Hi, the regional metro authority is about to put its night cleaning out to tender, and I want us to bid with an autonomous floor scrubber. It's a robot that washes station concourses and sucks them dry on its own, while the last passengers are still about. A cleaner must also be able to ride standing at the back and drive it by hand; allow 1,000 N for the heaviest. It has to stop by itself for people and at stair and platform edges, and if it dies, one person must be able to push it clear.

Their numbers: scrub at least 600 mm in one pass, with no wet stripe left in bends. Carry 50 litres of clean water, work four hours on a charge, then recharge itself within six. Do 0.9 m/s and climb ramps of 1 in 12 with the rider on. It travels in the station lifts, so it must pass a 1,100 mm door and fit a car 1.5 m deep when nobody rides, and weigh no more than 500 kg with water and rider. Their electricians are only cleared for 24 V, with 2 kW for driving, scrubbing and suction together. Cleaners change brushes and wipers themselves and carry no tools.

We'd build about 300 a year. Price is more than half the tender score, so I need a factory cost under €12,000. We're a sheet-metal and welding shop with a couple of lathes, and we buy mouldings in. There's €150,000 for all tooling, which rules out hard steel moulds for anything larger than about 200 mm, and I can spare four people for assembly.

The designer's answer:

## What a night in a station asks

My mass budget is 270 kg empty, 66 kg of water and 102 kg of rider: 438 kg. The ramp sets the traction. With 2% rolling drag, 1 in 12 needs 438 × 9.81 × 0.103 = 443 N. The rider sets the balance, because he stands behind the rear axle. The lift car sets the length, and the tooling limit sets how the large shells are made.

## Options weighed

| Question | Chosen | Rejected, and why |
|---|---|---|
| Battery | Lithium iron phosphate, 25.6 V 200 Ah, 52 kg | Lead-acid: 5 kWh at 35 Wh/kg is 143 kg, which makes 513 kg with 50 litres and rider |
| Drive | Two driven rear wheels, two front casters | One steered, driven front wheel: an edge rider leaves it 360 N, so 145 N of grip on a wet floor (0.4) against 376 N needed |
| Brushes | Two 355 mm discs side by side | One 600 mm disc: between the squeegee's swivel and the casters' swing only about 480 mm fits |
| Tanks | Clean water in a ring round the frame, waste tank in the hood | Tanks end to end: 50 litres each, 0.8 m wide and 0.4 m high, add 310 mm to floor gear that already takes 1,279 |
| Large shells | Rotational moulding, vacuum forming | Injection moulding: outside the tooling limit |

## Keeping the nose down under a rider

The step folds into the tail, so it costs no length in the lift. Folded down, its outer edge is 577 mm behind the axle, and the rider lifts the nose with about 580 N m. I estimate the empty centre of mass at 0.30 m ahead of the axle: 270 × 9.81 × 0.30 = 795 N m, less 353 × 0.243 = 86 N m while the brushes rest on the floor. The battery stands over the casters because it supplies 330 N m of the 795; over the axle, the machine would tip.

Pulling away uphill can use up the rest if he stands at the edge. Two anti-tip rollers therefore sit 173 mm behind the axle, 24 mm off the floor. Once they land, the tipping line moves back by 173 mm. By then the step's edge has dropped 80 mm, so the casters must stay down. With the step down, the drivers therefore pull away at no more than 0.3 m/s². On the ramp, with centres of mass estimated at 0.4 and 1.1 m up, that takes 270 × (0.82 + 0.3) × 0.4 = 121 N m for the machine, 102 × 0.3 × 1.1 = 34 for the rider and 102 × 0.82 × 0.16 = 13 for the slope's pull at his feet. With the brushes up, 215 N m are left for it; with the brushes down only 129, which is 39 short. Braking in reverse down the ramp is worse: 0.3 m/s in 45 mm is 1 m/s², which takes 322 N m, 107 more than the 215. Nose ballast must make up either with a margin; its mass, within the 62 kg left under 500, is to be worked out.

The step ribs are 12 mm S690. With all 1,000 N at the tread's edge over one rib, the first tread screw sees 230 N m, or about 265 MPa. A hard step up can double that to 530, which S355 wouldn't hold; S690 does, but needs its own weld procedure. The rib's heel bears only 34 mm from its hinge, so the 10 mm hinge screw then takes 2,000 N × 359/34 = 21 kN and bends to about 800 MPa. A2 yields near 450, so the hinge screws are class 12.9, which yields at 1,080.

## What each axis needs and gets

| Axis | Needs | Gets |
|---|---|---|
| Each drive wheel | With ballast up to 500 kg: 500 × 9.81 × 0.103 = 505 N; 505 N × 0.125 m / 2 = 32 N m | 35 N m, 70 peak |
| Each disc | 177 N × 0.3 × 0.147 m = 8 N m | 11 N m |
| Side brush | Drag of its bristles, to be tested | 3 N m |
| Deck lift | 36 kg, 353 N | 1,000 N |
| Squeegee lift | 83 N × 190/114 = 138 N | 1,000 N |
| Hood, drained | 225 N m (estimate) | Gas springs 2 × 300 N × 0.25 m = 150 N m; about 65 N by hand |

Each wheel runs on two 6005 bearings in a turned housing. At 500 kg the outer one carries 2,450 N × 70/55 = 3.1 kN, against a static rating near 6.5 kN.

## Following the floor and drying it in bends

Deck and squeegee each hang on two parallel arms, which keep them level as they rise. All four arms are one part. The deck actuator's lower pin runs in a slot, so the brushes rest under the deck's own weight and follow wear.

The squeegee hangs on a vertical swivel and swings 12 degrees each way, so that its 950 mm rear blade can follow the 713 mm path in a bend. A wire rope lifts it; slack, it lets the beam float and swing. The beam sits in open slots and pulls free if it snags. Magnets hold the discs, and two toggle latches hold the rear blade.

Six star knobs hold the front blade, and one the side brush. Loosening two more frees the whole beam, so the front blade is changed in the open. Its outer knobs sit 329 mm from the middle, where they pass the tyres by about 10 mm at full swing; at 382 mm they would strike. The 100 mm of strap beyond them bends less than 1 mm under the blade's drag.

## Stopping

A pressure edge leads the tank by 60 mm. A low laser scanner looks over it, and four sensors watch the floor just outside the wheel tracks. Any of them opens the contactor and the drivers' enable lines through a safety relay, and spring brakes close. Behind, only the top laser scanner and two ultrasonic sensors look for people, and they bypass that relay. A pull handle under each flank frees one brake for pushing.

## Materials and processes at 300 a year

| Pieces | Material | Process, and what it asks |
|---|---|---|
| Base tank, hood, waste tank | HDPE, 6 mm; 10 mm for the waste tank, which must bear 18 kPa of suction; its flat top is still to be worked out and tested | Rotational moulding: large radii, holes drilled in a jig, fittings welded in |
| Console, hatch, pods | ABS, 3 mm | Vacuum forming: draft, trimmed edges |
| Frame, deck, step | S235; S355 for frame plate, wheel cheeks, step hinges and bars, side arm and upper gas-spring brackets; S690 for the step ribs | Laser, brake, saw, MIG |
| Squeegee beam, straps | Stainless 304 | Laser, rolling, TIG |
| Axles, pins, housings | C45, stainless 303, aluminium | Turning |
| Steering wheel, hose cowl | PA6-GF30, ASA | Small injection moulds, under 200 mm |
| Visor, suction adaptor | PA12 | Powder printing: no tool |

Motors, actuators, fan, pump, valve, battery, casters, brushes, sensors and most electronics are bought. Two like motor drivers serve one wheel and one disc each.

## Cables, water and air

The 2 kW draw 78 A at 25.6 V, through 35 mm² leads and a 125 A fuse. Looms for hood and step part at plugs on a raised tray. Clean water runs from the left sill through strainer, pump and valve in 10 mm hose. Dirty water rises in 38 mm hose. The fan's wet air goes down a pipe through the frame, away from the electrics.

## Building and servicing

Weld and paint the frame; fit wheels, deck, squeegee linkage, electrics and step; lower the base tank over them and bolt it from below; hoist in the battery; hang the hood with its waste tank; add covers and the squeegee beam. The hood opens 60 degrees and bares battery and electrics.

## Check against the brief

| Target | Verdict |
|---|---|
| 600 mm path | Width met: 713 mm. The discs stand 3 mm apart, so whether the bristles spread enough to scrub the middle is to be tested; if not, the discs must be staggered to overlap |
| Dry in bends | To be tested. A turn on the spot leaves a wet ring: the discs start 124 mm from its centre, the blade about 315. It must first run on with discs up and water shut |
| 1,100 mm door | Met: 984 mm over side brush and blades, 1,024 with the squeegee swung out |
| 1.5 m lift car | Met: 1,280 mm with the step folded, 1,290 with the squeegee swung out |
| 500 kg | 438 kg by estimate, before the nose ballast; to be weighed |
| 50 litres | About 63 usable by estimate; to be tested. The waste tank reports full near 49, so it may end a run first |
| Four hours | 5,120 Wh at 1,120 W (discs 510, side brush 50, suction 450, pump and valve 33, driving 77) gives 4.6 before drive losses and electronics; about 100 W for them leaves 4.2, so a larger battery to allow for ageing is to be worked out; to be tested |
| Recharge in six hours | 200 Ah at 40 A is five; the final taper is to be tested, and so is docking: the tail has contacts, but the dock isn't in the model yet |
| 0.9 m/s | Met: 84 rpm on 250 mm wheels is 1.1 m/s |
| 1 in 12 with rider | Traction met: 32 N m a wheel against 35, and over 2,000 N on the pair grips 800 N (0.4) against 505. Balance missed: pulling away uphill with the brushes down, or braking in reverse downhill, a rider at the edge can land the rollers, after the casters have risen about 85 mm. The limit of 0.3 m/s² is to be tested before release |
| 24 V, 2 kW | Met: 800 W driving, 750 W scrubbing, 450 W suction at full rating; the discs need about three quarters of theirs, which covers the 33 W of pump and valve |
| 1,000 N rider | Ribs and hinge screws hold a hard step up by calculation: 530 MPa against 690, and 800 against 1,080. They and the corners of the hinge plates need a load test before release, and fatigue at the ribs' tapped holes and welds is to be worked out |
| Wipers and brushes without tools | Met: magnets for the discs, toggle latches for the rear blade, star knobs for the front blade and the side brush |
| Stops for people and edges | To be tested, above all braking on wet floor. Reversing needs a safety-rated sensor at the tail |
| Pushed by one person | To be tested |
| €12,000, €150,000 tooling, four people for assembly | Not costed: priced parts, tooling offers and a timed build are needed before the bid. Rotational moulding, shared arms and like drivers serve it |

One more weak spot: a full waste tank adds over 300 N at the hood's grip. It must be drained first, and nothing enforces that. An electric bolt must lock the latch until a float switch low in the tank reads empty; opening it with a flat battery is to be worked out.

These changes aren't in the model below yet:

1. Add and test the nose ballast before release.
2. Add and test the hood bolt before release too.
3. Add the tail's safety sensor.
4. Add the dock and test docking.

design.py (build123d, millimetres) builds the pieces and their assembly, and ends with product, the parts list, where each made piece names the folder of its shop programs. Its other words: bodies: what moves as one, the first standing still; joins: how the copies of a body hold; joints: a tree, each at 0 in the pose drawn; stops: copies that meet at the end of a range; loops: pins that close a linkage; couples: gears, screws, belts and cables; rolls: how it runs on the floor; springs: their two ends; cables: drawn only; order: each copy with the way it comes from, and how far; show: about six seconds of the product at work; along: threaded on before the wire is fixed; carries: the load of its use; yearly: how many are made in a year; spec: the ratings, loads, sizes and flows of such a product; drives: what moves each axis; tools: tool points with their payload; harnesses: wires and cables with their ends, holds and runs, cut to length. Part 1 of 5:

FILE: design.py
"""Autonomous floor scrubber. x to the right, y forward from the tail, z up from the floor."""
import math
from contextlib import contextmanager
from functools import cache

from build123d import *


# ---- Body
ROTO_WALL, COVER_WALL, COVER_GAP = 6, 3, 0.3
SEAL_T, SEAL_GAP, SEAL_W = 2, 1.4, 19  # foam tape under console and hatch: free, squeezed, wide
INSERT_D, BOSS_D, BOSS_THREAD, INSERT_RIM = {5: 12, 6: 14, 8: 16}, 18, 12, 2  # spin-weld inserts by their thread, and drain bosses
WAIST_Y = 450  # where the body is widest
BASE_TOP, HOOD_Z = 568, 574
# Level sections: z, half width, tail y, nose y, fullness of tail and of nose
BASE_ROWS = [(100, 429, 10, 1195, 4.3, 3), (200, 434, 5, 1201, 4.3, 3), (300, 436, 3, 1203, 4.3, 3), (400, 434, 3, 1201, 4.3, 3), (500, 430, 3, 1197, 4.3, 3), (600, 425, 6, 1192, 4.3, 3)]
WELL_ROWS = [(90, 374, 112, 1136, 6, 3), (600, 362, 122, 1126, 6, 3)]  # the bay inside the ring-shaped tank
HOOD_ROWS = [(550, 426, 3, 1193, 4.3, 3), (625, 423, 10, 1186, 4.3, 3), (700, 418, 20, 1170, 4.3, 2.9), (775, 409, 34, 1140, 4.2, 2.8), (845, 392, 53, 1090, 4, 2.7), (905, 365, 83, 1015, 3.8, 2.6),
             (952, 325, 132, 925, 3.6, 2.5), (988, 272, 194, 825, 3.3, 2.4), (1013, 208, 260, 725, 3, 2.3), (1028, 138, 326, 630, 2.6, 2.2), (1034, 62, 394, 530, 2.2, 2.1)]
BASE_PARTING, EDGE_R = 300, 12
RECESS_X, RECESS_Y, RECESS_TOP, SEAT_X = (-276, 264), 74, 478, 226
SIGHT_X, SIGHT_Y, SIGHT_Z, SIGHT_D, BUNG_H, LEVEL_RING_Z = -260, 46, (170, 446), 17, 2, 420
NOTCH_W, NOTCH_Y, NOTCH_TOP = 108, 114, 660
HOSE_D, HOSE_BORE, HOSE_X, HOSE_Z, HOSE_END, HOSE_LOW, HOSE_BEND = 44, 38, -313, 813, 224, 546, 85
GROOVE_W, HOSE_SLANT = 52, 16
SPIGOT_D = 40  # stretches a hose's cuff
HINGE_X, HINGE_Y, HINGE_Z, HINGE_W, HINGE_SEAT_W, HINGE_PIN = 178, -4, 573, 84, 38, 10
HINGE_SEAT_X = HINGE_X - (HINGE_W + HINGE_SEAT_W) / 2 - 0.5
LUG_SCREWS, SEAT_SCREWS = [(-25, 48), (25, 48)], [(0, 34), (0, 54)]  # from the hinge's axis
SCREEN_AT, SCREEN_TILT, SCREEN_W, SCREEN_H = (0, 210, 1004), 20, 238, 136
SCREEN_BODY, SCREEN_WINDOW, DISPLAY = (211, 126.5), (215, 130.5), (197, 114)  # 9 inch panel, 1024 x 600
TURRET_Y, TURRET_TOP = 420, 1094
BAR_Z, BAR_L, BAR_H, BAR_TILT, BAR_R, BAR_T = 903, 436, 24, 55, 2300, 6
LAMP_L, LAMP_W, LAMP_DEPTH, LAMP_POST_X = 400, 16, 24, 125
FILLER_AT, FILLER_TILT = (0, 42, 596), 55
HOSE_CLIP_X, HOSE_CLIP_Z = 160, 718  # clips keep the drain hose in its groove
# The clean tank drains into its left sill, and a balance hose leads there from the tail, under the wheel arch
SUMP_X, SUMP_Z, OUTLET_Y, BALANCE_Y, TAIL_PORT_AT, NIPPLE_L = -372, 172, 588, 475, (-272, 122), 20
TAIL_DRAIN_AT, SILL_DRAIN_AT = (312, 68), (-22, -65)  # the clean tank's four low points
CONSOLE_X, CONSOLE_Y, CONSOLE_Z = 253, 550, 860  # its side, front and lower edges
CONSOLE_HOLE = [(-232, 83), (-130, 72, 600), (130, 72, 600), (232, 83), (232, 505), (-232, 505)]
HATCH_X, HATCH_Y, HATCH_KNOB_Y = 225, (556, 925), 850
HATCH_HOLE = [(-195, 640), (195, 640), (195, 895), (-195, 895)]
FLOOR_HOLE = [(-285, 138), (285, 138), (318, 260), (318, 875), (190, 1040), (70, 1040), (70, 1173, 14), (-70, 1173, 14), (-70, 1040), (-190, 1040), (-318, 875), (-318, 260)]
POD_LEAN, POD_SIDE = 20, [(122, 748, 16), (196, 634, 300), (250, 528, 300), (370, 414, 12), (560, 414, 12), (560, 804), (270, 812, 200)]  # forward and up the leaning side
POD_AT, POD_BLEND, CONSOLE_BLEND = (428, 372, 858), 20, 10
POD_SCREWS = [(141, 908), (233, 952), (316, 962), (535, 956), (542, 615), (405, 615)]  # y and z
STEERING_AT, STEERING_TILT, STEERING_D = (206, 183, 983), (24, 6), 124
STOP_AT, KEY_AT, MODE_KEY_AT, SADDLE_AT = (-168, 350), (-194, 258), (206, 335), (130, 320)
BUTTONS_AT = [(-192, 160), (-192, 195), (-160, 258), (-156, 292)]
HANDLE_X, HANDLE_Y = -274, (160, 270)
GRIP_Z = 810  # the hood is lifted by its nose
LATCH_Z, LATCH_DEPTH, LATCH_TURN, LATCH_SQUARE, HOOK_R, HOOK_T = 621, 32, 90, 8, (29, 41), 4  # a pull of 1000 N on the rider's handle gives 300 N at the hook
HOOK_ARC, HOOK_RAMP, LATCH_MAGNET_D, MAGNET_SEAT = (120, 80), 14, 6, 6.1  # the claw's start and sweep, its straight end, and the magnet in its tip
KEEPER_Y, KEEPER_T, KEEPER_SCREWS, LATCH_PIN = 1138, 3, [(-48, 1162), (48, 1162)], (8, 30)  # the hook wanders along the pin as hood and tank warm and settle
KEEPER_TRAVEL = 6  # each way in its slots, to suit the two mouldings
SWITCH_L, STEP_SWITCH_REACH, HOOD_SWITCH_REACH = 32, 14, 9  # their barrels, and from lock nut to face
BEACON_AT, SOUNDER_AT = (250, 700), (130, 650)  # x and z on the nose
CAMERA_AT, CAMERA_DIP, VISOR_X, VISOR_Z = (0, 1200, 690), 30, (34, 62), (640, 762)  # it sees the floor from 0.35 m ahead of the bumper
PANEL_HOLE, BUTTON_HOLE = 22.5, 12.2  # IEC 60947-5-1 panel holes
WASTE_X, WASTE_Y, WASTE_R, WASTE_TOP, WASTE_PARTING = 280, (520, 950), 90, 890, 700
WASTE_WALL = 10  # bears the fan's full 18 kPa with the hose blocked
MOUTH_Y, MOUTH, LID, DISH = 770, (300, 190, 35), (366, 230, 50), (424, 276, 70)  # width, length, corner; the dish leads spilt rinsing water into the mouth
DISH_Z, LID_T, LID_KNOB_X, GASKET_T = 878, 8, 167, 6
LID_Z = DISH_Z + 0.7 * GASKET_T  # the knobs squeeze the foam by 30%
PORT_X, PORT_Y, PORT_D, DRAIN_AT, WASTE_FLOAT_AT, CLEAN_FLOAT_AT = 165, 590, 50, (-180, 580), (0, 572), (SUMP_X, 530, 192)
CLEAN_FLOAT_L, WASTE_FLOAT_L = 52, 95  # the waste tank's switch reports it full before the ball shuts the fan's inlet
BASKET, BASKET_DROP, CAGE, CAGE_DROP, CAGE_THREAD = (100, 190), 26, (64, 90), 12, 12  # debris basket and float cage: both unscrew by hand and come out through the mouth
TRAY_T = 5
TRAY_Z = HOOD_Z - TRAY_T
TRAY_SCREWS = [(s * x, y) for s in (-1, 1) for x, y in ((335, 290), (335, 560), (332, 780))]
WASTE_SCREWS = [(x, y) for x in (-130, 130) for y in (620, 820)]
BUFFERS = [(-200, 1100), (200, 1100)]
FAN_AT, FAN_SEAT, FAN_PCD = (PORT_X, 395), 112, 164
FAN_OUTLET, EXHAUST_Y, STUB_H, PIPE_D, PIPE_WALL, PIPE_Z, PIPE_SEAL_T = (15, -100, 40), 245, 36, 48, 3, 190, 10  # the fan's wet air is piped to the floor
EXHAUST_AT = (FAN_AT[0] + FAN_OUTLET[0], EXHAUST_Y)
PIPE_L = TRAY_Z - 0.7 * PIPE_SEAL_T - PIPE_Z  # the shut hood squeezes the foam by 30%
COMPUTER_AT, LOOM_AT, SUCTION_AT = (-30, 340), (225, 180), (-85, 182)
STRUT_X, STRUT_LOW, STRUT_HIGH, HOOD_OPEN = 306, (208, 420), (500, 640), 60  # gas springs: y and z of their eyes

# ---- Frame and running gear
AXLE_Y, WHEEL_D, WHEEL_W, WHEEL_X, RIM_D = 305, 250, 70, 355, 200
AXLE_Z = WHEEL_D / 2
ARCH_R, SILL_Z = 140, 125
TAIL_SLOPE = (-60, 100), (AXLE_Y - ARCH_R, 156)  # y and z of the tail's underside
PLATE_Z, PLATE_T = 218, 8  # underside of the frame plate
PLATE_TOP = PLATE_Z + PLATE_T
NOSE_Y, NOSE_R = 775, 424
# The bumper leads the tank by 60 and gives 45, the way to stop from the 0.3 m/s that the scanners allow near an obstacle
BUMPER_X, BUMPER_Y, BUMPER_R, BUMPER_ARC, BUMPER_Z, BUMPER_T = 120, 963, 240, 85, (60, 125), 60
BUMPER_POSTS, BUMPER_SCREWS = (9, 62), (20, 45, 80)  # degrees round each corner
RAIL_X, RAIL_Y, RAIL_W, RAIL_H, RAIL_WALL = 316, (190, 835), 25, 50, 3
RAIL_TOP = PLATE_TOP + RAIL_H
CHEEK_X, CHEEK_T, DRIVE_PCD, WHEEL_PCD, DRIVE_MOTOR_X = 322, 8, 84, 52, 272
BEARING_AT = (-8, 47)  # along the axle from the cheek's outer face
CASTER_X, CASTER_Y, CASTER_D, CASTER_TRAIL, CASTER_HOLES, CASTER_T = 170, 945, 160, 45, (80, 105), 4  # EN 12532 plate
FENDER_AT = (410, 691)
FEED_HOLE, TAIL_HOLE, NOSE_HOLE, RIB_HOLE = (-185, 290), (119, 170), (-90, 1090), (183, 180)  # for hoses and leads
HOSE_WAY_X, HOSE_WAY_Y, HOSE_GUIDE_AT = 78, (92, 184), (-70, 119, 440)  # the suction hose clears the plate at any lift and swing
RIB_END = 410  # each step lug runs on under the plate, past the axle
ANTI_TIP_Y, ANTI_TIP_D, RAMP = 132, 50, 8  # the anti-tip rollers just clear the foot of a ramp of so many degrees
ANTI_TIP_Z = round(ANTI_TIP_D / 2 + (AXLE_Y - ANTI_TIP_Y) * math.tan(math.radians(RAMP)))
STRAINER_AT, ISOLATOR_AT, RELEASE_AT = (-298, 770), (-272, 945), (285, 885)  # all are reached from under the flanks
BATTERY_X, BATTERY_Y, BATTERY_H, BATTERY_FOOT, LIFTING_X = 220, (845, 1060), 265, 8, 170  # over the casters, where it outweighs a rider
LOOM_TRAY_T, LOOM_TRAY_Y, LOOM_TRAY_Z, LOOM_TRAY_X = 2, 222, 476, 178
LOOM_LEGS, LOOM_SIDE_LEG = ((-150, -110), (70, 133)), (400, 460)
DRIVER_AT, PUMP_AT, LOW_SCANNER_AT = (195, 730), (-205, 180), (0, 1115)
# The front drop sensors look over the bumper at the floor just outside the tyres' tracks, 620 ahead of the casters; the stop from 1.1 m/s on a damp floor takes 435.
# The rear ones look at the same tracks 135 behind the axle; the stop from the 0.3 m/s of reversing takes 45
FRONT_DROP_AT, FRONT_DROP_DIP, REAR_DROP_AT, REAR_DROP_DIP = (172, 180), 21, (305, 182, 171), 54
FUSES_AT, CONTACTOR_OFF = (-180, 754), 95  # on a shelf beside the control box
BOX_AT, BOX_Z, BOX_SIZE, BOX_T, SHELF_T = (195, 760), 440, (270, 150, 112), 1.5, 5  # its lid is in the open once the hood is up
BOARD_AT, BOARD_SIZE, BOARD_HOLES, RELAY_AT, BOX_ENTRY = (35, 10), (160, 100), (150, 90), (-90, 10), (-15, 70)  # in the box
ENTRY_D = 44
# Screw pitches of the bought units
FEET = {"battery": (470, 120), "driver": (206, 90), "fuses": (120, 106), "contactor": (76, 0), "pump": (96, 0), "scanner": (96, 0), "box": (240, 120), "computer": (176, 90), "relay": (0, 84), "valve": (110, 0),
        "drop sensor": (44, 0), "strainer": (0, 64)}

# ---- Lift arms, shared by deck and squeegee
ARM_L, ARM_T, ARM_X, ARM_EYE = 190, 4, 44, 13
LUG_X, LUG_T = 42, 6
PIN_D, PIN_HOLE, BUSH_D, BUSH_L = 12, 12.2, 16, 8
PIN_X = ARM_X + BUSH_L + 0.6
ACTUATOR_L, TANG_W, ACTUATOR_NUT = 250, 20, (120, 130)

DECK_Y, DECK_Z, DECK_T, DECK_R, DECK_LIFT = 548, 119, 6, 188, 30
DECK_FLOAT, DECK_SLOT = 20, 32  # the actuator runs on so far after the brushes land: they then bear the deck's 36 kg, and follow wear and floor
DECK_RANGE = [-DECK_LIFT - DECK_FLOAT, DECK_LIFT]
DECK_TOP = DECK_Z + DECK_T
BRUSH_X, BRUSH_D, BRUSH_TOP, BRUSH_PCD, LUG_PCD, BRUSH_MOTOR_H = 179, 355, 85, 140, 100, 190
DECK_PIVOT_Y, DECK_PIVOTS, DECK_EYE_Z = 592, (160, 240), 215
SKIRT_ARC, SKIRT_SCREWS, SKIRT_SCREW_Z = 250, (-115, -70, -25, 25, 70, 115), 104
SIDE_BRUSH_AT, SIDE_BRUSH_R, VALVE_Y = (382, 800), 127, 492  # only its bristles reach past the bumper's width
SIDE_PIVOT_R, SIDE_TAIL, SIDE_SWING, SIDE_ARM_Z = 168, 56, 20, DECK_TOP + 1.4  # the arm gives way inward to 15 N at the brush
SIDE_MOTOR_Y = -22  # the motor lies behind its gear, clear of the caster at any lift and swing
SIDE_POSTS, SIDE_SPRING_Z, POST_D = [(-20, -85), (40, 0)], 143, 6  # the spring's posts on deck and arm, from the pivot

# ---- Squeegee and step
SWIVEL_Y, SWING, STOP_R, STOP_D, BLOCK_Z = 360, 12, 45, 16, (88, 198)  # the swing ends just before the beam meets a drive wheel
SQUEEGEE_LIFT, CARRIER_PIVOT_Y, SQUEEGEE_PIVOTS, ROPE_Y, ROPE_EYE_Z = 25, 125, (102, 142), 201, 268  # linkage
ROPE_TRAVEL, ROPE_SLACK = 15, 10  # until the blades land, and beyond: on a slack rope the beam's 8.5 kg press them down at any swing
ROPE_RANGE = [-ROPE_TRAVEL - ROPE_SLACK, ROPE_TRAVEL]
BLADE_BITE = 3  # the blades bend over by so much before the floor wheels bear
BEAM_Z, BEAM_T, BEAM_WALL, CARRIER_T, BLADE_T, STRAP_T = 72, 8, 5, 5, 4, 1.5
BEAM_HALF, BLADE_HALF = 440, 470  # all steel ends under the tip rollers; only the soft blades reach past them
TYRE_RELIEF_AT, TYRE_RELIEF_R = (370, 124), 20  # in the beam's front edge, where it comes nearest to a tyre
# Two screws shift the lower arm's pin in the carrier, which lifts or lowers the blade's tips by up to 6.6 against its middle
PITCH_X, PITCH_LUG_Y, PITCH_TRAVEL = 61, 106, 2
BEAM_TOP = BEAM_Z + BEAM_T
REAR_R, REAR_Y, FRONT_R, FRONT_Y = 900, -10, 1275, 46  # the faces that the blades lie on
REAR_ARC, FRONT_ARC = (2 * math.degrees(math.asin(BLADE_HALF / r)) for r in (REAR_R, FRONT_R))
REAR_WALL_ARC, FRONT_WALL_ARC = (2 * math.degrees(math.asin((BEAM_HALF - 3) / r)) for r in (REAR_R, FRONT_R))
FRONT_SCREWS, BLADE_SCREW_Z = (-15, -11.5, -4, 4, 11.5, 15), 60  # their knobs pass tyres and step lugs as the beam swings and rises
REAR_PEGS = (-18, -9, 0, 9, 18)  # the rear blade hangs on them under its strap
STRAP_EYE, LATCH_AT = 25, 28  # degrees; a latch at each end draws the strap to 400 N, which presses the blade on with 0.44 N a mm
ROLLER_AT, ROLLER_D, KNOB_AT, LEVEL_AT, SPIGOT_Y = (425, 108), 72, (97, 14), (184, 24), 18
FORK_X, FORK_SCREWS, FLOOR_WHEEL_Y, FLOOR_WHEEL_D = 348, [(0, 70), (0, 84), (-45, 60)], 16, 50
FORK_END, FORK_SPACER, FORK_ARM_T, STEM_L = FORK_SCREWS[1][1] + 9, 8, 6, 25  # each fork screws up by as much as 6 as the blades wear
SPIGOT_TILT, SPIGOT_Z, CUFF_AT, CUFF_L = 45, 78.5, 40, 36  # the hose leaves forward, under the cowl
FLOOR_AXLE_Z = SQUEEGEE_LIFT + BLADE_BITE + FLOOR_WHEEL_D / 2
SPRING_Y, SPRING_Z, ANCHOR_Z, SPRING_R = 95, 118, 104, 7  # the centring springs fall outward, and so stay under the dock contacts' screws and leads
BEAM_RAMP = [(84, 108), (84, 96), (113, 75)]  # y and z under each step lug: it steers the rising beam to within 4 degrees of the middle, clear of tyres and contacts
STEP_X, STEP_Y, STEP_Z, STEP_T, STEP_PIVOT = 245, (43.5, 67.5), (156, 470), 2, (52.5, 145)
STEP_NOTCH_X = (99, 88)  # at its foot and its top
STEP_RIB_X, STEP_LUG_X, STEP_EAR_X, STEP_BARS, TREAD_Z, TREAD_SCREWS, CATCH_Z = 201.5, 214, 193, (270, 430), 190, (240, 446), 410
STEP_RIB_T, STEP_HUMP_Y, STEP_EYE = 12, 77, 10
PEDAL_X, PEDAL_SIZE, PEDAL_PAD, PEDAL_SCREWS, STEP_SWITCH_AT = -90, (100, 90), (84, 66), (-30, 30), (106, 201)
PEDAL_Z = STEP_BARS[1] - PEDAL_SIZE[1] / 2
SONAR_AT, CONTACT_AT, PAD_X, PAD_Z, TAIL_Y = (183, 408), (119, 141), (149, 228), (140, 182), 80  # the pads pass beside the contacts as the step folds down
COWL_X, COWL_Y, COWL_Z, COWL_DRAFT, COWL_SCREWS = 70, (14, 72), (188, 256), 1.5, [(32, 198), (36, 230)]  # its screws by y and z
COWL_TAB_X = 62


# ---- Sketching aids
X, Y, Z = Vector(1, 0, 0), Vector(0, 1, 0), Vector(0, 0, 1)
SIDES = (-1, 1)
ON_BASE = (Align.CENTER, Align.CENTER, Align.MIN)


def at(point, axis=Z, x=None):
    """A place whose z points along axis."""
    axis = Vector(axis).normalized()
    x = Vector(x) if x is not None else (Y if abs(axis.X) > 0.9 else X)
    return Plane(Vector(point), x - axis * x.dot(axis), axis).location


def outline(points, radius=0):
    """A polygon with rounded corners; a point's third number is its own radius."""
    with BuildSketch() as sketch:
        flat = [p[:2] for p in points]
        turn = sum(a[0] * b[1] - a[1] * b[0] for a, b in zip(flat, flat[1:] + flat[:1]))
        Polygon(*(flat if turn > 0 else flat[::-1]), align=None)
        for p in points:
            if r := p[2] if len(p) > 2 else radius:
                fillet(sketch.vertices().sort_by_distance((p[0], p[1], 0))[0], r)
    return sketch.sketch


def oblong(u0, u1, v0, v1, radius=0):
    return outline([(u0, v0), (u1, v0), (u1, v1), (u0, v1)], radius)


def rounded(width, length, radius, grow=0):
    return oblong(-width / 2 - grow, width / 2 + grow, -length / 2 - grow, length / 2 + grow, radius + grow)


def prism(sketch, axis, start, end, mode=Mode.ADD):
    """Extrudes a sketch in (y, z) along x, in (x, z) along y, or in (x, y) along z."""
    plane, way = {"x": (Plane.YZ.offset(start), X), "y": (Plane.XZ.offset(-start), Y), "z": (Plane.XY.offset(start), Z)}[axis]
    return extrude(plane * sketch, amount=end - start, dir=way, mode=mode)


def block(x, y, z, radius=0, mode=Mode.ADD):
    return prism(oblong(*x, *y, radius), "z", *z, mode=mode)


def rods(points, axis, d, length, mode=Mode.ADD):
    with Locations(*[at(p, axis) for p in points]):
        Cylinder(d / 2, length, align=ON_BASE, mode=mode)


def holes(points, axis, d, depth):
    rods(points, axis, d, depth, Mode.SUBTRACT)


def turned(profile, mode=Mode.ADD):
    """Revolves a section of (radius, z) about z."""
    revolve(Plane.XZ * outline(profile), Axis.Z, mode=mode)


def circle_of(d, count, start=0, centre=(0, 0)):
    return [(centre[0] + d / 2 * math.cos(a), centre[1] + d / 2 * math.sin(a)) for a in (math.radians(start + 360 * k / count) for k in range(count))]


def grid(dx, dy, centre=(0, 0)):
    return [(centre[0] + i * dx / 2, centre[1] + j * dy / 2) for i in SIDES for j in SIDES]


def level(points, z):
    return [(p[0], p[1], z) for p in points]


def both(points):
    """Points of the right side, and their mirror images in the order that closes an outline."""
    return [*points, *[(-p[0], *p[1:]) for p in points[::-1]]]


def half_section(row, way):
    """Points at even steps round the tail (way -1) or the nose (way 1) of a level section."""
    z, half, tail, nose, *fullness = row
    reach, power = (nose if way > 0 else tail) - WAIST_Y, 2 / fullness[way > 0]
    turns = [k * math.pi / 1200 for k in range(1201)]
    fine = [(way * half * math.copysign(abs(math.cos(t)) ** power, math.cos(t)), WAIST_Y + reach * round(math.sin(t), 12) ** power) for t in turns]
    steps = [math.dist(a, b) for a, b in zip(fine, fine[1:])]
    points, pitch, run = [Vector(*fine[0], z)], sum(steps) / 18, 0
    for a, b, step in zip(fine, fine[1:], steps):
        if len(points) < 18 and run + step >= pitch * len(points):
            points.append(Vector(*a, z) + (Vector(*b) - Vector(*a)) * ((pitch * len(points) - run) / step))
        run += step
    return [*points, Vector(*fine[-1], z)]


def lofted(rows, out=0.0):
    """A smooth solid through level sections; out moves its skin outward along the normal."""
    plain = lofted(rows) if out else None
    faces = plain.faces().filter_by(GeomType.PLANE, reverse=True).sort_by(Axis.Y) if out else None
    wires = []
    for row in rows:
        halves = [half_section(row, way) for way in SIDES]
        if out:
            halves = [[p + face.normal_at(p) * out for p in half] for half, face in zip(halves, faces)]
            if row in (rows[0], rows[-1]):
                halves = [[Vector(p.X, p.Y, halves[0][0].Z) for p in half] for half in halves]
            halves[1][0], halves[1][-1] = halves[0][-1], halves[0][0]
        ways = [Y * way * (half[1] - half[0]).length for half, way in zip(halves, SIDES)]
        wires.append(Wire([Edge.make_spline(half, [way, -way], parameters=list(range(19)), scale=False) for half, way in zip(halves, ways)]))
    return Solid.make_loft(wires)


@cache
def hood_skin(out=0.0):
    return lofted(HOOD_ROWS, out)


@cache
def on_hood(start, way=(0, 0, -1), out=SEAL_GAP + COVER_WALL):
    """The point and normal at which a ray meets the hood, out above its skin."""
    point, normal = min(hood_skin(out).find_intersection_points(Axis(start, way)), key=lambda hit: (hit[0] - Vector(start)).length)
    return point, normal


def pocket(sketch, start, end, radius):
    """A prism along y with a rounded floor at end."""
    with BuildPart() as tool:
        prism(sketch, "y", start, end)
        fillet(tool.faces().sort_by(Axis.Y)[-1].edges(), radius)
    return tool.part


def mound(place, half, spread, radii, height, less):
    """A drafted pad with a rounded top edge, less inside its skin; spread: how far its sides, tail and nose run out at the foot."""
    (w, h), (side, tail, nose) = half, spread
    w, low, high = (v - less * math.tan(math.atan2(height, s) / 2) for v, s in zip((w, h, h), spread))
    with BuildPart() as pad:
        loft([(Pos(0, 0, -height) * oblong(-w - side, w + side, -low - tail, high + nose, radii[0] - 0.65 * less)).face(), oblong(-w, w, -low, high, radii[1] - 0.65 * less).face()], ruled=True)
        fillet(pad.faces().sort_by(Axis.Z)[-1].edges(), COVER_WALL + 3 - less)
    return place * Pos(0, 0, -less) * pad.part


def folded(line, t, radius):
    """The section of sheet that is bent at right angles along a middle line."""
    points = [Vector(*p) for p in line]
    ways = [(b - a).normalized() for a, b in zip(points, points[1:])]
    faces = []
    for side in SIDES:
        shifts = [Z.cross(w) * side * t / 2 for w in ways]
        corners = [(p + a + b, radius if u.cross(w).Z * side > 0 else radius + t) for p, a, b, u, w in zip(points[1:], shifts, shifts[1:], ways, ways[1:])]
        faces.append([(p.X, p.Y, r) for p, r in [(points[0] + shifts[0], 0), *corners, (points[-1] + shifts[-1], 0)]])
    return outline(faces[0] + faces[1][::-1])


def band(radius, t, z, arc, toward):
    """A rolled strip about z, outside radius, spread over arc about the direction toward."""
    revolve(Rot(0, 0, toward - arc / 2) * (Plane.XZ * oblong(radius, radius + t, *z)), Axis.Z, arc)


def spokes(radius, z, angles, toward, way=1):
    """Places on a circle about z that look outward (way 1) or inward."""
    return [Rot(0, 0, toward + a) * at((radius, 0, z), X * way) for a in angles]


def pierce(places, d, depth):
    with Locations(*places):
        Cylinder(d / 2, 2 * depth, mode=Mode.SUBTRACT)


def hexagon(across, start, end, mode=Mode.ADD):
    prism(outline(circle_of(across / math.cos(math.pi / 6), 6)), "z", start, end, mode)


def feet(unit, centre=(0, 0)):
    return sorted(set(grid(*FEET[unit], centre)))


def across(spots, x=-1):
    """Points of (y, z) on the plane at x."""
    return [(x, y, z) for y, z in spots]


# ---- Cable saddles, by what they are screwed to
SADDLE_REACH, SADDLE_T = 14, 2


def saddle(point, normal, along):
    """The place of a saddle's screw, for a bundle that runs past point."""
    return at(point, normal, along.cross(normal)) * Pos(-SADDLE_REACH, 0)


HAND = {-1: "left", 1: "right"}
RAIL_MIDDLE, CROSS_Y = PLATE_TOP + RAIL_H / 2, RAIL_Y[1] - RAIL_W / 2
RAILS, CROSS_TUBE = {s: at((s * (RAIL_X + RAIL_W / 2), RAIL_Y[1], RAIL_MIDDLE), -Y) for s in SIDES}, at((-RAIL_X, CROSS_Y, RAIL_MIDDLE), X)
SADDLES = {
    "plate": {name: saddle((x, y, PLATE_Z), -Z, way) for name, x, y, way in (
        ("left_under", -135, 128, Y), ("right_under", 135, 128, -Y), ("front", 0, 920, Y), ("left_nose", -75, 1025, Y), ("right_nose", 75, 1025, -Y),
        ("feed_front", -274, 660, -Y), ("feed_side", -274, 550, -Y), ("feed_rear", -182, 425, Y),
        ("sump", -275, 440, X), ("left_rear", -185, 228, Y), ("right_rear", 180, RIB_HOLE[0], X))},
    "rails": {**{f"{HAND[s]}_{name}": saddle((s * RAIL_X, y, RAIL_MIDDLE), X * -s, Y * -s) for s in SIDES for name, y in (("axle", 450), ("rail", 530))},
              **{f"{HAND[s]}_release": saddle((s * (RAIL_X + RAIL_W - 3), 620, RAIL_TOP), Z, Y * s) for s in SIDES}},
    "cross tube": {"supply": saddle((0, CROSS_Y + 9, RAIL_TOP), Z, -X), "cross": saddle((0, CROSS_Y - RAIL_W / 2, RAIL_TOP - 14), -Y, Z)},
    "rib": {name: saddle((-STEP_LUG_X, y, SUMP_Z), X, Y) for name, y in (("rib_rear", 290), ("rib_front", 345))},
    "mast": {"mast": saddle((-LUG_X, 600, 470), -X, Y)},
    "post": {"post": saddle((LUG_X, ROPE_Y, 320), X, -Z)},
    "shelf": {"rise": saddle((BOX_AT[0] - 95, BOX_AT[1] - 57, BOX_Z - SHELF_T), -Z, Y)},
    "loom tray": {**{name: saddle((x, y, LOOM_TRAY_Z + LOOM_TRAY_T), Z, way) for name, x, y, way in (("tray_front", 25, 430, Y), ("tray_rear", 25, 335, -Y), ("tray_left", -120, 260, Y), ("tray_right", 115, 265, Y), ("hose", -195, 345, -Y))},
                  **{f"{HAND[s]}_{name}": saddle((x + s * 14, y, LOOM_TRAY_Z), -Z, Y * s) for name, x, y in (("charge_rear", -70, 290), ("charge_front", -85, 370)) for s in SIDES},
                  "loop": saddle((115, LOOM_TRAY_Y - LOOM_TRAY_T / 2, 430), -Y, Z)},
    "deck": {"deck": saddle((205, 680, DECK_TOP), Z, Y)},
    "motor": {"motor": saddle((BRUSH_X + 24, DECK_Y, DECK_TOP + BRUSH_MOTOR_H), Z, -Y)},
    "step": {f"{HAND[s]}_{name}": saddle((s * SONAR_AT[0], STEP_Y[0], z), Y, Z * -s) for s in SIDES for name, z in (("step", 215), ("tread", 330))},
    "hood tray": {name: saddle((x, y, HOOD_Z), Z, way) for name, x, y, way in (
        ("tray", 100, 205, -X), ("tank_rear", -302, 620, -Y), ("tank_side", -302, 740, -Y), ("tank_front", -302, 860, -Y), ("nose_left", -170, 968, X), ("nose_right", 60, 968, X))},
}


def saddle_holes(host, d, depth, place=Pos()):
    """The screw holes of the saddles on a piece that lies at place."""
    pierce([place.inverse() * screw for screw in SADDLES[host].values()], d, depth)


# ---- Base tank, hood and covers
SCREEN = Pos(SCREEN_AT) * Rot(SCREEN_TILT, 0, 0)
FILLER = Pos(FILLER_AT) * Rot(FILLER_TILT, 0, 0)
STEERING = Pos(STEERING_AT) * Rot(*STEERING_TILT, 0)
GROOVE_FLOOR = Plane(Pos(0, 98, HOSE_Z) * Rot(-7, 0, -1.5) * at((0, 0, -HOSE_Z), -Y))


def creases(part, low=0, high=2000):
    """The sharp edges of a moulding between two heights."""
    beside = {}
    for face in part.faces():
        for edge in face.edges():
            beside.setdefault(edge, []).append(face.normal_at(edge @ 0.5))
    return [edge for edge, normals in beside.items() if normals[0].dot(normals[-1]) < 0.95 and low < edge.center().Z < high]


def room_in(form):
    """The space inside a rotational moulding."""
    return form.solid().offset_3d([], -ROTO_WALL)


@cache
def base_form():
    """The base as its mould shapes it."""
    under = outline([(-60, 40), TAIL_SLOPE[0], (*TAIL_SLOPE[1], 20), (AXLE_Y - ARCH_R, AXLE_Z + ARCH_R, 85), (AXLE_Y + ARCH_R, AXLE_Z + ARCH_R, 115),
                     (AXLE_Y + ARCH_R, SILL_Z, 20), (600, SILL_Z, 20), (655, PLATE_TOP, 20), (1260, PLATE_TOP), (1260, 40)])
    slope, (_, y, z) = math.tan(math.radians(FILLER_TILT)), FILLER_AT
    with BuildPart() as form:
        add(lofted(BASE_ROWS))
        add(pocket(oblong(*RECESS_X, 0, RECESS_TOP, 36), -40, RECESS_Y, 8), mode=Mode.SUBTRACT)  # the step folds in here
        add(lofted(WELL_ROWS), mode=Mode.SUBTRACT)
        prism(oblong(-SEAT_X, SEAT_X, 0, PLATE_TOP, 6), "y", 40, 200, Mode.SUBTRACT)  # seat on the frame
        fillet(creases(form.part, 150, 550), EDGE_R + 4)
        with BuildPart(mode=Mode.SUBTRACT) as above:  # the rim, with the way of the drain hose
            block((-500, 500), (-60, 1260), (BASE_TOP, 800))
            extrude(Pos(HOSE_X, 45) * Rot(90, -HOSE_SLANT, 0) * oblong(-GROOVE_W / 2, GROOVE_W / 2, HOSE_LOW - 26, 700, 24), 170, both=True)
            fillet([e for e in creases(above.part, BASE_TOP - 1, BASE_TOP + 1) if 200 < e.length < 350 and e.center().Y > 0], EDGE_R + 5)
        prism(under, "x", -500, 500, Mode.SUBTRACT)  # wheel arches and raised nose
        fillet(creases(form.part), EDGE_R)
        with BuildPart() as boss:  # mound of the filler
            prism(outline([(y - 34 / slope, z - 34), (y + 36 / slope, z + 36, 16), (94, z + 36, 16), (97, 545), (y - 34 / slope, 545)]), "x", -46, 46)
            fillet(creases(boss.part, BASE_TOP), EDGE_R)
        fillet(creases(form.part), 2)
    return form.part


@cache
def hood_form():
    """The hood as its mould shapes it."""
    half, left, top = GROOVE_W / 2, HOSE_X, HOSE_Z
    groove = outline([(left - half, 500), (left - half, top + half, HOSE_BEND + half), (HOSE_END + 4, top + half), (HOSE_END + 4, top - half), (left + half, top - half, HOSE_BEND - half), (left + half, 500)], 14)
    with BuildPart() as form:
        add(hood_skin())
        with BuildPart(mode=Mode.SUBTRACT) as bed:  # the drain hose lies here
            prism(groove, "y", -40, 200)
            split(bisect_by=GROOVE_FLOOR)
            fillet(bed.faces().filter_by(GeomType.PLANE).sort_by(lambda f: f.normal_at().Y)[-1].edges(), 10)
        add(pocket(oblong(-NOTCH_W / 2, NOTCH_W / 2, 500, NOTCH_TOP, 16), -40, NOTCH_Y, 8), mode=Mode.SUBTRACT)  # room for the filler cap
        fillet(creases(form.part, HOOD_Z, 900), EDGE_R + 3)
        block((-500, 500), (-60, 1260), (500, HOOD_Z), mode=Mode.SUBTRACT)
        fillet(form.faces().sort_by(Axis.Z)[0].edges(), EDGE_R)
    return form.part


def console_form(out):
    """The console's shape, out above its forming tool: the hood's crown with the screen's plinth and the scanner's turret."""
    less = COVER_WALL - out
    with BuildPart() as form:
        add(hood_skin(SEAL_GAP + out))
        add(mound(SCREEN, (SCREEN_W / 2 + 9, SCREEN_H / 2 + 8), (28, 28, 28), (40, 12), 40, less))
        add(mound(Pos(0, TURRET_Y, TURRET_TOP), (63, 58), (45, 15, 58), (34, 22), 90, less))
        with Locations(STEERING * Pos(0, 0, -less)):
            add(round_piece([(0, -42), (46 - 0.6 * less, -42), (24 - 0.6 * less, 0, COVER_WALL + 3 - less), (0, 0)]))
        fillet(creases(form.part, CONSOLE_Z), CONSOLE_BLEND + less)
    return form.part


def pod_form(out):
    """The right pod's shape, out above its forming tool."""
    with BuildPart() as form:
        add(hood_skin(COVER_GAP + out))
        add(mound(at(POD_AT, X), (52, 48), (90, 150, 52), (60, 32), 150, COVER_WALL - out))
        fillet(creases(form.part, HOOD_Z), POD_BLEND + COVER_WALL - out)
    return form.part


@cache
def bar_place():
    point, _ = on_hood((0, -100, BAR_Z), (0, 1, 0))
    return Pos(point) * Rot(BAR_TILT, 0, 0)


def on_cover(x, y):
    return at(*on_hood((x, y, 1300)))


@cache
def on_well(x, y, z):
    """The place on the wall of the bay that is nearest to a point."""
    wall = lofted(WELL_ROWS).faces().sort_by(lambda face: face.distance_to((x, y, z)))[0]
    point = wall.closest_points((x, y, z))[0]
    return at(point, -wall.normal_at(point))


def bored(places, d, under=0.0):
    """Holes as (mouth, direction, diameter), under so much of another piece."""
    return [((p * Pos(0, 0, -under)).position, -Plane(p).z_dir, d) for p in places]


def mirrored(place):
    p, z = place.position, Plane(place).z_dir
    return at((-p.X, p.Y, p.Z), (-z.X, z.Y, z.Z))


def console_screws():
    return [*(at(*on_hood((x, -100, CONSOLE_Z + 8), (0, 1, 0))) for x in (-242, 0, 242)), *(on_cover(s * 243, y) for s in SIDES for y in (170, 350, 530))]


def hatch_screws():
    return [*(on_cover(s * (HATCH_X - 11), HATCH_KNOB_Y) for s in SIDES), *(on_cover(0, y - s * 11) for s, y in zip(SIDES, HATCH_Y))]


def pod_screws():
    return [at(*on_hood((600, y, z), (-1, 0, 0), COVER_GAP + COVER_WALL)) for y, z in POD_SCREWS]


def handle_feet():
    return [at(*on_hood((HANDLE_X, y, 1300), out=0)) for y in HANDLE_Y]


def on_nose(x, z, out=0):
    return at(*on_hood((x, 1400, z), (0, -1, 0), out), Z)


def grip_feet():
    return [on_nose(s * (HANDLE_Y[1] - HANDLE_Y[0]) / 2, GRIP_Z) for s in SIDES]


def visor_screws():
    return [on_nose(s * sum(VISOR_X) / 2, sum(VISOR_Z) / 2, COVER_GAP + COVER_WALL) for s in SIDES]


NOSE_CAMERA = Pos(CAMERA_AT) * Rot(-90 - CAMERA_DIP, 0, 0)
TAIL_BOLTS, NOSE_BOLTS = both([(170, 96)]), both([(350, 950), (110, 1162)])  # the tail's locate the tank; it grows and shrinks under the washers of the others


def hinge_screws(x, spots):
    return [(s * x + u, HINGE_Y + v) for s in SIDES for u, v in spots]


def sill_screws():
    right = [FLAP * at(p, -Z) for p in flap_bolts()]
    return [*map(mirrored, right), *right]


def drains():
    (y0, z0), (y1, z1), (x, y) = *TAIL_SLOPE, TAIL_DRAIN_AT
    right = [at((x, y, z0 + (z1 - z0) * (y - y0) / (y1 - y0)), (0, z1 - z0, y0 - y1)), FLAP * at((*SILL_DRAIN_AT, 0), -Z)]
    return [*map(mirrored, right), *right]


CATCH, HOSE_GUIDE = at((0, RECESS_Y, CATCH_Z), -Y), on_well(*HOSE_GUIDE_AT) * Rot(0, 0, 90)
OUTLET, SILL_PORT, TAIL_PORT = (on_well(x, y, SUMP_Z) for x, y in ((SUMP_X, OUTLET_Y), (SUMP_X, BALANCE_Y), TAIL_PORT_AT))
WELL_INSERT, LATCH = on_well(-36, 1130, 520), on_nose(0, LATCH_Z)
DRAIN_BEND, DRAIN_END = Vector(HOSE_X, 78, HOSE_Z), Vector(HOSE_END - 14, 65, HOSE_Z)
DRAIN_FOOT = Vector(HOSE_X, 45, HOSE_LOW)
CLIPPED = [DRAIN_BEND + (DRAIN_END - DRAIN_BEND) * ((HOSE_CLIP_X - HOSE_X) / (DRAIN_END.X - HOSE_X)), DRAIN_BEND + (DRAIN_FOOT - DRAIN_BEND) * ((HOSE_Z - HOSE_CLIP_Z) / (HOSE_Z - HOSE_LOW))]
CLIP_H = GROOVE_FLOOR.to_local_coords(CLIPPED[0]).Z
HOSE_CLIPS = [at(p.project_to_plane(GROOVE_FLOOR), GROOVE_FLOOR.z_dir, p - DRAIN_BEND) for p in CLIPPED]


def down(spots, z):
    return [at(p) for p in level(spots, z)]


def up(spots, z):
    return [at(p, -Z) for p in level(spots, z)]


def seats(inserts, bosses=()):
    """The holes of spin-weld fittings. They are drilled in a jig, so that the moulding's shrinkage doesn't place them."""
    return [*(hole for d, places in inserts.items() for hole in bored(places, INSERT_D[d])), *bored(bosses, BOSS_D)]


def drill_wall(plain, countersunk, depth):
    rim = INSERT_RIM
    drills = [at(p, way) * Pos(0, 0, -1) * Solid.make_cylinder(d / 2, depth + 1) for p, way, d in plain]
    drills += [at(p, way) * round_piece([(0, -1), (d / 2 + rim + 1, -1), (d / 2, rim), (d / 2, depth), (0, depth)]) for p, way, d in countersunk]
    add(drills, mode=Mode.SUBTRACT)


def base_holes():
    return [*bored([FILLER], 32), *bored([on_well(*CLEAN_FLOAT_AT)], 25), *bored([at((SIGHT_X, RECESS_Y, z), -Y) for z in SIGHT_Z], 14)]


def base_inserts():
    return {8: up([*TAIL_BOLTS, *NOSE_BOLTS], PLATE_TOP), 6: [*down(hinge_screws(HINGE_SEAT_X, SEAT_SCREWS), BASE_TOP), *sill_screws(), CATCH, HOSE_GUIDE, *down(KEEPER_SCREWS, BASE_TOP)], 5: [WELL_INSERT]}


def base_seats():
    return seats(base_inserts(), [OUTLET, SILL_PORT, TAIL_PORT, *drains()])


def beacons():
    return [on_nose(s * BEACON_AT[0], BEACON_AT[1]) for s in SIDES]


def hood_holes():
    windows = [at(*on_hood((s * 600, *spot), (-s, 0, 0), 0)) for s in SIDES for spot in (POD_AT[1:], STRUT_HIGH)]
    return [*bored([*windows, on_nose(0, CAMERA_AT[2] + 16)], 40), *bored(up(BUFFERS, HOOD_Z), 9), *bored([LATCH, *beacons(), on_nose(*SOUNDER_AT)], PANEL_HOLE)]


def hood_inserts():
    sealed, bare = (Pos(0, 0, -gap - COVER_WALL) for gap in (SEAL_GAP, COVER_GAP))
    return {6: [*up([*hinge_screws(HINGE_X, LUG_SCREWS), *TRAY_SCREWS], HOOD_Z), *(p * sealed for p in hatch_screws()), *handle_feet(), *grip_feet(), *HOSE_CLIPS],
            5: [*(p * sealed for p in console_screws()), *(p * bare for p in (*pod_screws(), *map(mirrored, pod_screws()), *visor_screws()))]}


def console_holes():
    turret = Pos(0, TURRET_Y, TURRET_TOP)
    return [*bored([*console_screws(), on_cover(*SADDLE_AT)], 6), *bored([STEERING, *(on_cover(*p) for p in (STOP_AT, KEY_AT, MODE_KEY_AT))], PANEL_HOLE), *bored([on_cover(*p) for p in BUTTONS_AT], BUTTON_HOLE),
            *bored([turret * Pos(s * 36, 0) for s in SIDES], 5.5), *bored([turret], PANEL_HOLE)]


def hatch_holes():
    return bored(hatch_screws(), 6.6)


def pod_holes():
    return [*bored(pod_screws(), 6), *bored([at(POD_AT, X)], PANEL_HOLE)]


def make_base_tank():
    with BuildPart() as part:
        add(base_form())
        add(room_in(base_form()), mode=Mode.SUBTRACT)
        drill_wall(base_holes(), base_seats(), ROTO_WALL + 2)
    return part.part


def make_hood():
    with BuildPart() as part:
        add(hood_form())
        add(room_in(hood_form()), mode=Mode.SUBTRACT)
        prism(outline(FLOOR_HOLE, 40), "z", HOOD_Z - 1, HOOD_Z + ROTO_WALL + 1, Mode.SUBTRACT)
        prism(outline(CONSOLE_HOLE, 20), "z", 856, 1100, Mode.SUBTRACT)
        prism(outline(HATCH_HOLE, 60), "z", 856, 1100, Mode.SUBTRACT)
        drill_wall(hood_holes(), seats(hood_inserts()), ROTO_WALL + 3)
    return part.part


def light_slot():
    with BuildSketch(Plane(bar_place()), mode=Mode.PRIVATE) as slot:
        SlotOverall(BAR_L + 0.2, BAR_H + 0.2)
    extrude(slot.sketch, 20, both=True, mode=Mode.SUBTRACT)


def make_console():
    with BuildPart() as part:
        add(console_form(COVER_WALL))
        block((-CONSOLE_X, CONSOLE_X), (0, CONSOLE_Y), (CONSOLE_Z, 1200), mode=Mode.INTERSECT)
        add(console_form(0), mode=Mode.SUBTRACT)
        extrude(SCREEN * Pos(0, 0, 2) * rounded(*SCREEN_WINDOW, 6), -8, mode=Mode.SUBTRACT)
        light_slot()
        for point, way, d in console_holes():
            holes([Vector(point) - Vector(way) * 2], way, d, COVER_WALL + 5)
    return part.part


def make_hatch():
    with BuildPart() as part:
        add(hood_skin(SEAL_GAP + COVER_WALL))
        block((-HATCH_X, HATCH_X), HATCH_Y, (800, 1200), mode=Mode.INTERSECT)
        add(hood_skin(SEAL_GAP), mode=Mode.SUBTRACT)
        for point, way, d in hatch_holes():
            holes([Vector(point) - Vector(way) * 2], way, d, COVER_WALL + 5)
    return part.part


def cover_seal(half, y, low, opening, screws):
    with BuildPart() as part:
        add(hood_skin(SEAL_GAP))
        block((1 - half, half - 1), (y[0] + 1, y[1] - 1), (low + 1, 1200), mode=Mode.INTERSECT)
        add(hood_skin(SEAL_GAP - SEAL_T), mode=Mode.SUBTRACT)
        prism(opening, "z", low, 1200, Mode.SUBTRACT)
        pierce(screws, 7, 9)
    return part.part


def make_console_seal():
    opening = [(x, CONSOLE_Y - SEAL_W - 1 if y > WAIST_Y else y, *radius) for x, y, *radius in CONSOLE_HOLE]
    with BuildPart() as part:
        add(cover_seal(CONSOLE_X, (0, CONSOLE_Y), CONSOLE_Z, outline(opening, 20), console_screws()))
        light_slot()
    return part.part


def make_hatch_seal():
    edge = SEAL_W + 1
    return cover_seal(HATCH_X, HATCH_Y, 800, oblong(edge - HATCH_X, HATCH_X - edge, HATCH_Y[0] + edge, HATCH_Y[1] - edge), hatch_screws())


def visor_form(out):
    """The hood's nose with the wedge that turns the camera toward the floor, out above the visor's inside."""
    less = COVER_WALL - out
    with BuildPart() as wedge:
        prism(oblong(less - 26, 60, -110, -less), "x", less - VISOR_X[0], VISOR_X[0] - less)
        fillet(wedge.edges(), 8 - less)
    with BuildPart() as form:
        add(hood_skin(COVER_GAP + out))
        add(NOSE_CAMERA * wedge.part)
    return form.part


def make_camera_visor():
    with BuildPart() as part:
        add(visor_form(COVER_WALL))
        prism(oblong(-VISOR_X[1], VISOR_X[1], *VISOR_Z, 20), "y", 1100, 1300, Mode.INTERSECT)
        add(visor_form(0), mode=Mode.SUBTRACT)
        pierce(visor_screws(), 6, 5)
        pierce([NOSE_CAMERA], PANEL_HOLE, 4)
    return part.part


@cache
def make_right_pod():
    with BuildPart() as part:
        add(pod_form(COVER_WALL))
        extrude(Rot(0, -POD_LEAN, 0) * (Plane.YZ.offset(650) * outline(POD_SIDE, 30)), 120, both=True, mode=Mode.INTERSECT)
        add(pod_form(0), mode=Mode.SUBTRACT)
        for point, way, d in pod_holes():
            holes([Vector(point) - Vector(way) * 2], way, d, COVER_WALL + 5)
    return part.part


def make_left_pod():
    with BuildPart() as part:
        mirror(make_right_pod(), Plane.YZ)
    return part.part


@cache
def waste_form(less=0):
    """The waste tank as its mould shapes it."""
    with BuildPart() as form:
        plan = Plane.XY.offset(WASTE_PARTING) * oblong(less - WASTE_X, WASTE_X - less, WASTE_Y[0] + less, WASTE_Y[1] - less, WASTE_R - less)
        extrude(plan, WASTE_TOP - less - WASTE_PARTING, taper=1.5)
        extrude(-plan.face(), WASTE_PARTING - less - HOOD_Z, taper=1.5)
        fillet(creases(form.part), 20 - less)
        dish = Pos(0, MOUTH_Y, WASTE_TOP - less) * rounded(*DISH, less * math.tan(math.pi / 8))
        extrude(-dish.face(), WASTE_TOP - DISH_Z, taper=45, mode=Mode.SUBTRACT)
        fillet(creases(form.part, WASTE_TOP - less - 1), 20 - less)
        fillet(creases(form.part), 10 + less)
    return form.part


def waste_holes():
    return [*bored(down(both([(PORT_X, PORT_Y)]), WASTE_TOP), PORT_D), *bored(down([WASTE_FLOAT_AT], WASTE_TOP), 25), *bored(up([DRAIN_AT], HOOD_Z), 38)]

def waste_inserts():
    return {6: up(WASTE_SCREWS, HOOD_Z), 8: down(both([(LID_KNOB_X, MOUTH_Y)]), DISH_Z)}


def make_waste_tank():
    with BuildPart() as part:
        add(waste_form())
        add(waste_form(WASTE_WALL), mode=Mode.SUBTRACT)
        prism(Pos(0, MOUTH_Y) * rounded(*MOUTH), "z", DISH_Z - WASTE_WALL, DISH_Z, Mode.SUBTRACT)
        drill_wall(waste_holes(), seats(waste_inserts()), WASTE_WALL + 1)
    return part.part


def make_tank_lid():
    with BuildPart() as part:
        prism(rounded(*LID), "z", 0, LID_T)
        holes(both([(LID_KNOB_X, 0, 0)]), Z, 9, LID_T)
    return part.part


def make_lid_gasket():
    with BuildPart() as part:
        prism(rounded(*LID, -2), "z", 0, GASKET_T)
        prism(rounded(*MOUTH, 2), "z", 0, GASKET_T, Mode.SUBTRACT)
        holes(both([(LID_KNOB_X, 0, 0)]), Z, 9, GASKET_T)
    return part.part


def make_exhaust_stub():
    return make_ring(SPIGOT_D - 2 * PIPE_WALL, SPIGOT_D, STUB_H)


def make_exhaust_seal():
    return make_ring(SPIGOT_D - 2 * PIPE_WALL, PIPE_D + 16, PIPE_SEAL_T)


def make_exhaust_pipe():
    return make_ring(PIPE_D - 2 * PIPE_WALL, PIPE_D, PIPE_L)


STRUT_FOOT, FAN_FEET = [(-30, -12), (-30, 12)], (110, 212)


def make_hood_tray():
    with BuildPart() as part:  # under a full waste tank its edges settle on the rim of the base
        prism(outline(both([(300, 126), (385, 230), (385, 700), (372, 845), (328, 995)]), 20), "z", 0, TRAY_T)
        holes([(*SUCTION_AT, 0)], Z, 76, TRAY_T)
        for s in SIDES:  # gas springs
            block((s * STRUT_X - 13, s * STRUT_X + 13), (345, 520), (0, TRAY_T), 6, Mode.SUBTRACT)
        block((DRAIN_AT[0] - 31, DRAIN_AT[0] + 31), (DRAIN_AT[1] - 66, DRAIN_AT[1] + 31), (0, TRAY_T), 30, Mode.SUBTRACT)  # drain elbow and its hose clamp
        holes([(*LOOM_AT, 0)], Z, 36, TRAY_T)
        holes([(*FAN_AT, 0)], Z, 70, TRAY_T)  # dry cooling air for the fan's motor
        holes([(*EXHAUST_AT, 0)], Z, SPIGOT_D - 2 * PIPE_WALL, TRAY_T)
        holes(level(TRAY_SCREWS, 0), Z, 10, TRAY_T)  # the hood grows and shrinks under wide washers
        struts = both([(STRUT_X - 10 + u, STRUT_HIGH[0] + v) for u, v in STRUT_FOOT])
        holes(level([*WASTE_SCREWS, *grid(*FAN_FEET, FAN_AT), *struts], 0), Z, 6.6, TRAY_T)
        holes(level(feet("computer", COMPUTER_AT), 0), Z, 5.5, TRAY_T)
        saddle_holes("hood tray", 5.5, TRAY_T, Pos(0, 0, TRAY_Z))
    return part.part


def make_fan_bracket():
    with BuildPart() as part:
        prism(folded([(-116, 1), (-92, 1), (-92, FAN_SEAT - 1), (92, FAN_SEAT - 1), (92, 1), (116, 1)], 2, 2), "x", -75, 75)
        holes([(0, 0, FAN_SEAT)], -Z, 118, 2)
        holes(level(circle_of(FAN_PCD, 4, 45), FAN_SEAT), -Z, 5.5, 2)
        holes(level(grid(*FAN_FEET), 0), Z, 6.6, 2)
    return part.part


def make_strut_bracket():
    height = STRUT_HIGH[1] - HOOD_Z
    with BuildPart() as part:
        prism(folded([(-42, 2.5), (-2.5, 2.5), (-2.5, height + 16)], 5, 7.5), "y", -22, 22)
        holes([(0, 0, height)], -X, 8.2, 5)
        holes(level(STRUT_FOOT, 0), Z, 6.6, 5)
    return part.part


HINGE_LUG = [(-10, -10, 9), (8, -10, 2), (8, -4, 1), (66, -4), (66, 1), (8, 1, 1), (8, 24, 2), (-4, 22, 4), (-13, 8, 2), (-10, 6)]
HINGE_SEAT = [(-10, -10, 9), (8, -10, 2), (8, -5, 1), (66, -5), (66, 0), (9, 0, 1), (9, 10, 8), (-10, 10, 9)]


def make_hinge_lug():
    with BuildPart() as part:
        prism(outline(HINGE_LUG), "x", -HINGE_W / 2, HINGE_W / 2)
        holes([(-HINGE_W / 2, 0, 0)], X, HINGE_PIN, HINGE_W)
        with Locations(*[at(p, -Z) for p in level(LUG_SCREWS, -4)]):
            CounterSinkHole(3.3, 6.75, 5, 90)
    return part.part


def make_hinge_seat():
    with BuildPart() as part:
        prism(outline(HINGE_SEAT), "x", -HINGE_SEAT_W / 2, HINGE_SEAT_W / 2)
        holes([(-HINGE_SEAT_W / 2, 0, 0)], X, HINGE_PIN, HINGE_SEAT_W)
        with Locations(*SEAT_SCREWS):
            CounterSinkHole(3.3, 6.75, 5, 90)
    return part.part


HOOK = LATCH * Pos(0, 0, -LATCH_DEPTH - 0.5 - HOOK_T)  # x points up, y to the right
LATCH_PIN_Z = round((HOOK * Pos(LATCH_PIN[0] / 2 + 0.6 - HOOK_R[0], 0, HOOK_T / 2)).position.Z, 1)
HOOK_TIP = Rot(0, 0, sum(HOOK_ARC)) * Pos(sum(HOOK_R) / 2, HOOK_RAMP)
LATCH_MAGNET = HOOK * HOOK_TIP
HOOD_SWITCH_AT = round(LATCH_MAGNET.position.X), round(LATCH_MAGNET.position.Z)  # it sees the magnet, and so only a hood that is shut and latched


def make_latch_hook():
    inner, outer = HOOK_R
    with BuildPart() as part:  # the pin lies straight under the axis, so that a pull doesn't turn the hook
        with BuildSketch():
            Circle(12)
            with BuildLine(mode=Mode.PRIVATE) as claw:
                arc = CenterArc((0, 0), (inner + outer) / 2, *HOOK_ARC)
                Line(arc @ 1, HOOK_TIP.position)  # a ramp that draws the hood down
            SlotArc(claw.wire(), outer - inner)
            add(Rot(0, 0, 130) * oblong(0, (inner + outer) / 2, -8, 8))
            Rectangle(LATCH_SQUARE + 0.1, LATCH_SQUARE + 0.1, mode=Mode.SUBTRACT)
        extrude(amount=HOOK_T)
        holes([HOOK_TIP.position], Z, MAGNET_SEAT, HOOK_T)
    return part.part


def make_latch_keeper():
    y, z, half = KEEPER_Y + KEEPER_T / 2, BASE_TOP + KEEPER_T / 2, KEEPER_SCREWS[1][0] + 10
    with BuildPart() as part:
        prism(folded([(y, LATCH_PIN_Z + 10), (y, z), (KEEPER_SCREWS[1][1] + KEEPER_TRAVEL + 9, z)], KEEPER_T, KEEPER_T), "x", -half, half)
        holes([(0, KEEPER_Y, LATCH_PIN_Z)], Y, LATCH_PIN[0] + 0.2, KEEPER_T)
        holes([(HOOD_SWITCH_AT[0], KEEPER_Y, HOOD_SWITCH_AT[1])], Y, 12, KEEPER_T)
        with BuildSketch(Plane.XY.offset(BASE_TOP)), Locations(*KEEPER_SCREWS):
            SlotCenterToCenter(2 * KEEPER_TRAVEL, 6.6, rotation=90)
        extrude(amount=KEEPER_T, mode=Mode.SUBTRACT)
    return part.part


def make_light_lens():
    with BuildPart() as part:
        with BuildSketch(Plane.XZ), Locations((0, -BAR_R)):
            Circle(BAR_R)
            Circle(BAR_R - BAR_T, mode=Mode.SUBTRACT)
        extrude(amount=BAR_H, both=True)
        for z in (10, -30):  # its ends are square to the curve
            with BuildSketch(Plane.XY.offset(z)):
                SlotOverall((BAR_L - 0.6) * (1 + (z + 10) / BAR_R), BAR_H)
        loft(mode=Mode.INTERSECT)
    return part.part


def make_lamp_post():
    with BuildPart() as part:
        block((-4, 4), (-6, 6), (0, LAMP_DEPTH), 2)
        with BuildSketch(Plane.XZ), Locations((-LAMP_POST_X, LAMP_DEPTH - BAR_R)):
            Circle(BAR_R - BAR_T - 0.05)
        extrude(amount=10, both=True, mode=Mode.INTERSECT)
        holes([(0, 0, 0)], Z, 2.3, 10)
    return part.part


def make_lamp_board():
    with BuildPart() as part:
        Box(LAMP_L, LAMP_W, 1.6, align=ON_BASE)
        holes(both([(LAMP_POST_X, 0, 0)]), Z, 3.2, 1.6)
    return part.part


def make_controller_board():
    with BuildPart() as part:
        Box(*BOARD_SIZE, 1.6, align=ON_BASE)
        holes(level(board_screws(), 0), Z, 3.2, 1.6)
    return part.part


def board_screws(centre=(0, 0)):
    return sorted({*grid(*BOARD_HOLES, centre), *grid(0, BOARD_HOLES[1], centre)})


SPINNER_AT = circle_of(STEERING_D - 18, 1, 105)[0]


def make_steering_wheel():
    r = STEERING_D / 2
    with BuildPart() as part:
        turned([(0, 0), (8, 0), (8.3, 5, 1), (r - 17, 8, 3), (r - 14, 19, 1.5), (r - 3.4, 19, 2), (r - 3, 10), (r, 10), (r - 0.4, 22, 5), (r - 16.3, 22, 4), (r - 19.3, 10.8, 1.5), (8.3, 8, 1), (8, 17, 2), (0, 17)])
        with Locations((*SPINNER_AT, 15)):
            Cone(3.8, 4, 5, align=ON_BASE)
        with BuildPart(mode=Mode.SUBTRACT):  # the encoder's flatted shaft
            Cone(5.18, 5.02, 14, align=ON_BASE)
            prism(outline([(4.18, 0), (6, 0), (6, 14), (4.02, 14)]), "y", -6, 6, Mode.SUBTRACT)
        holes([(0, 0, 14)], Z, 5.5, 3)
        holes([(*SPINNER_AT, 22)], -Z, 3.3, 10)
    return part.part
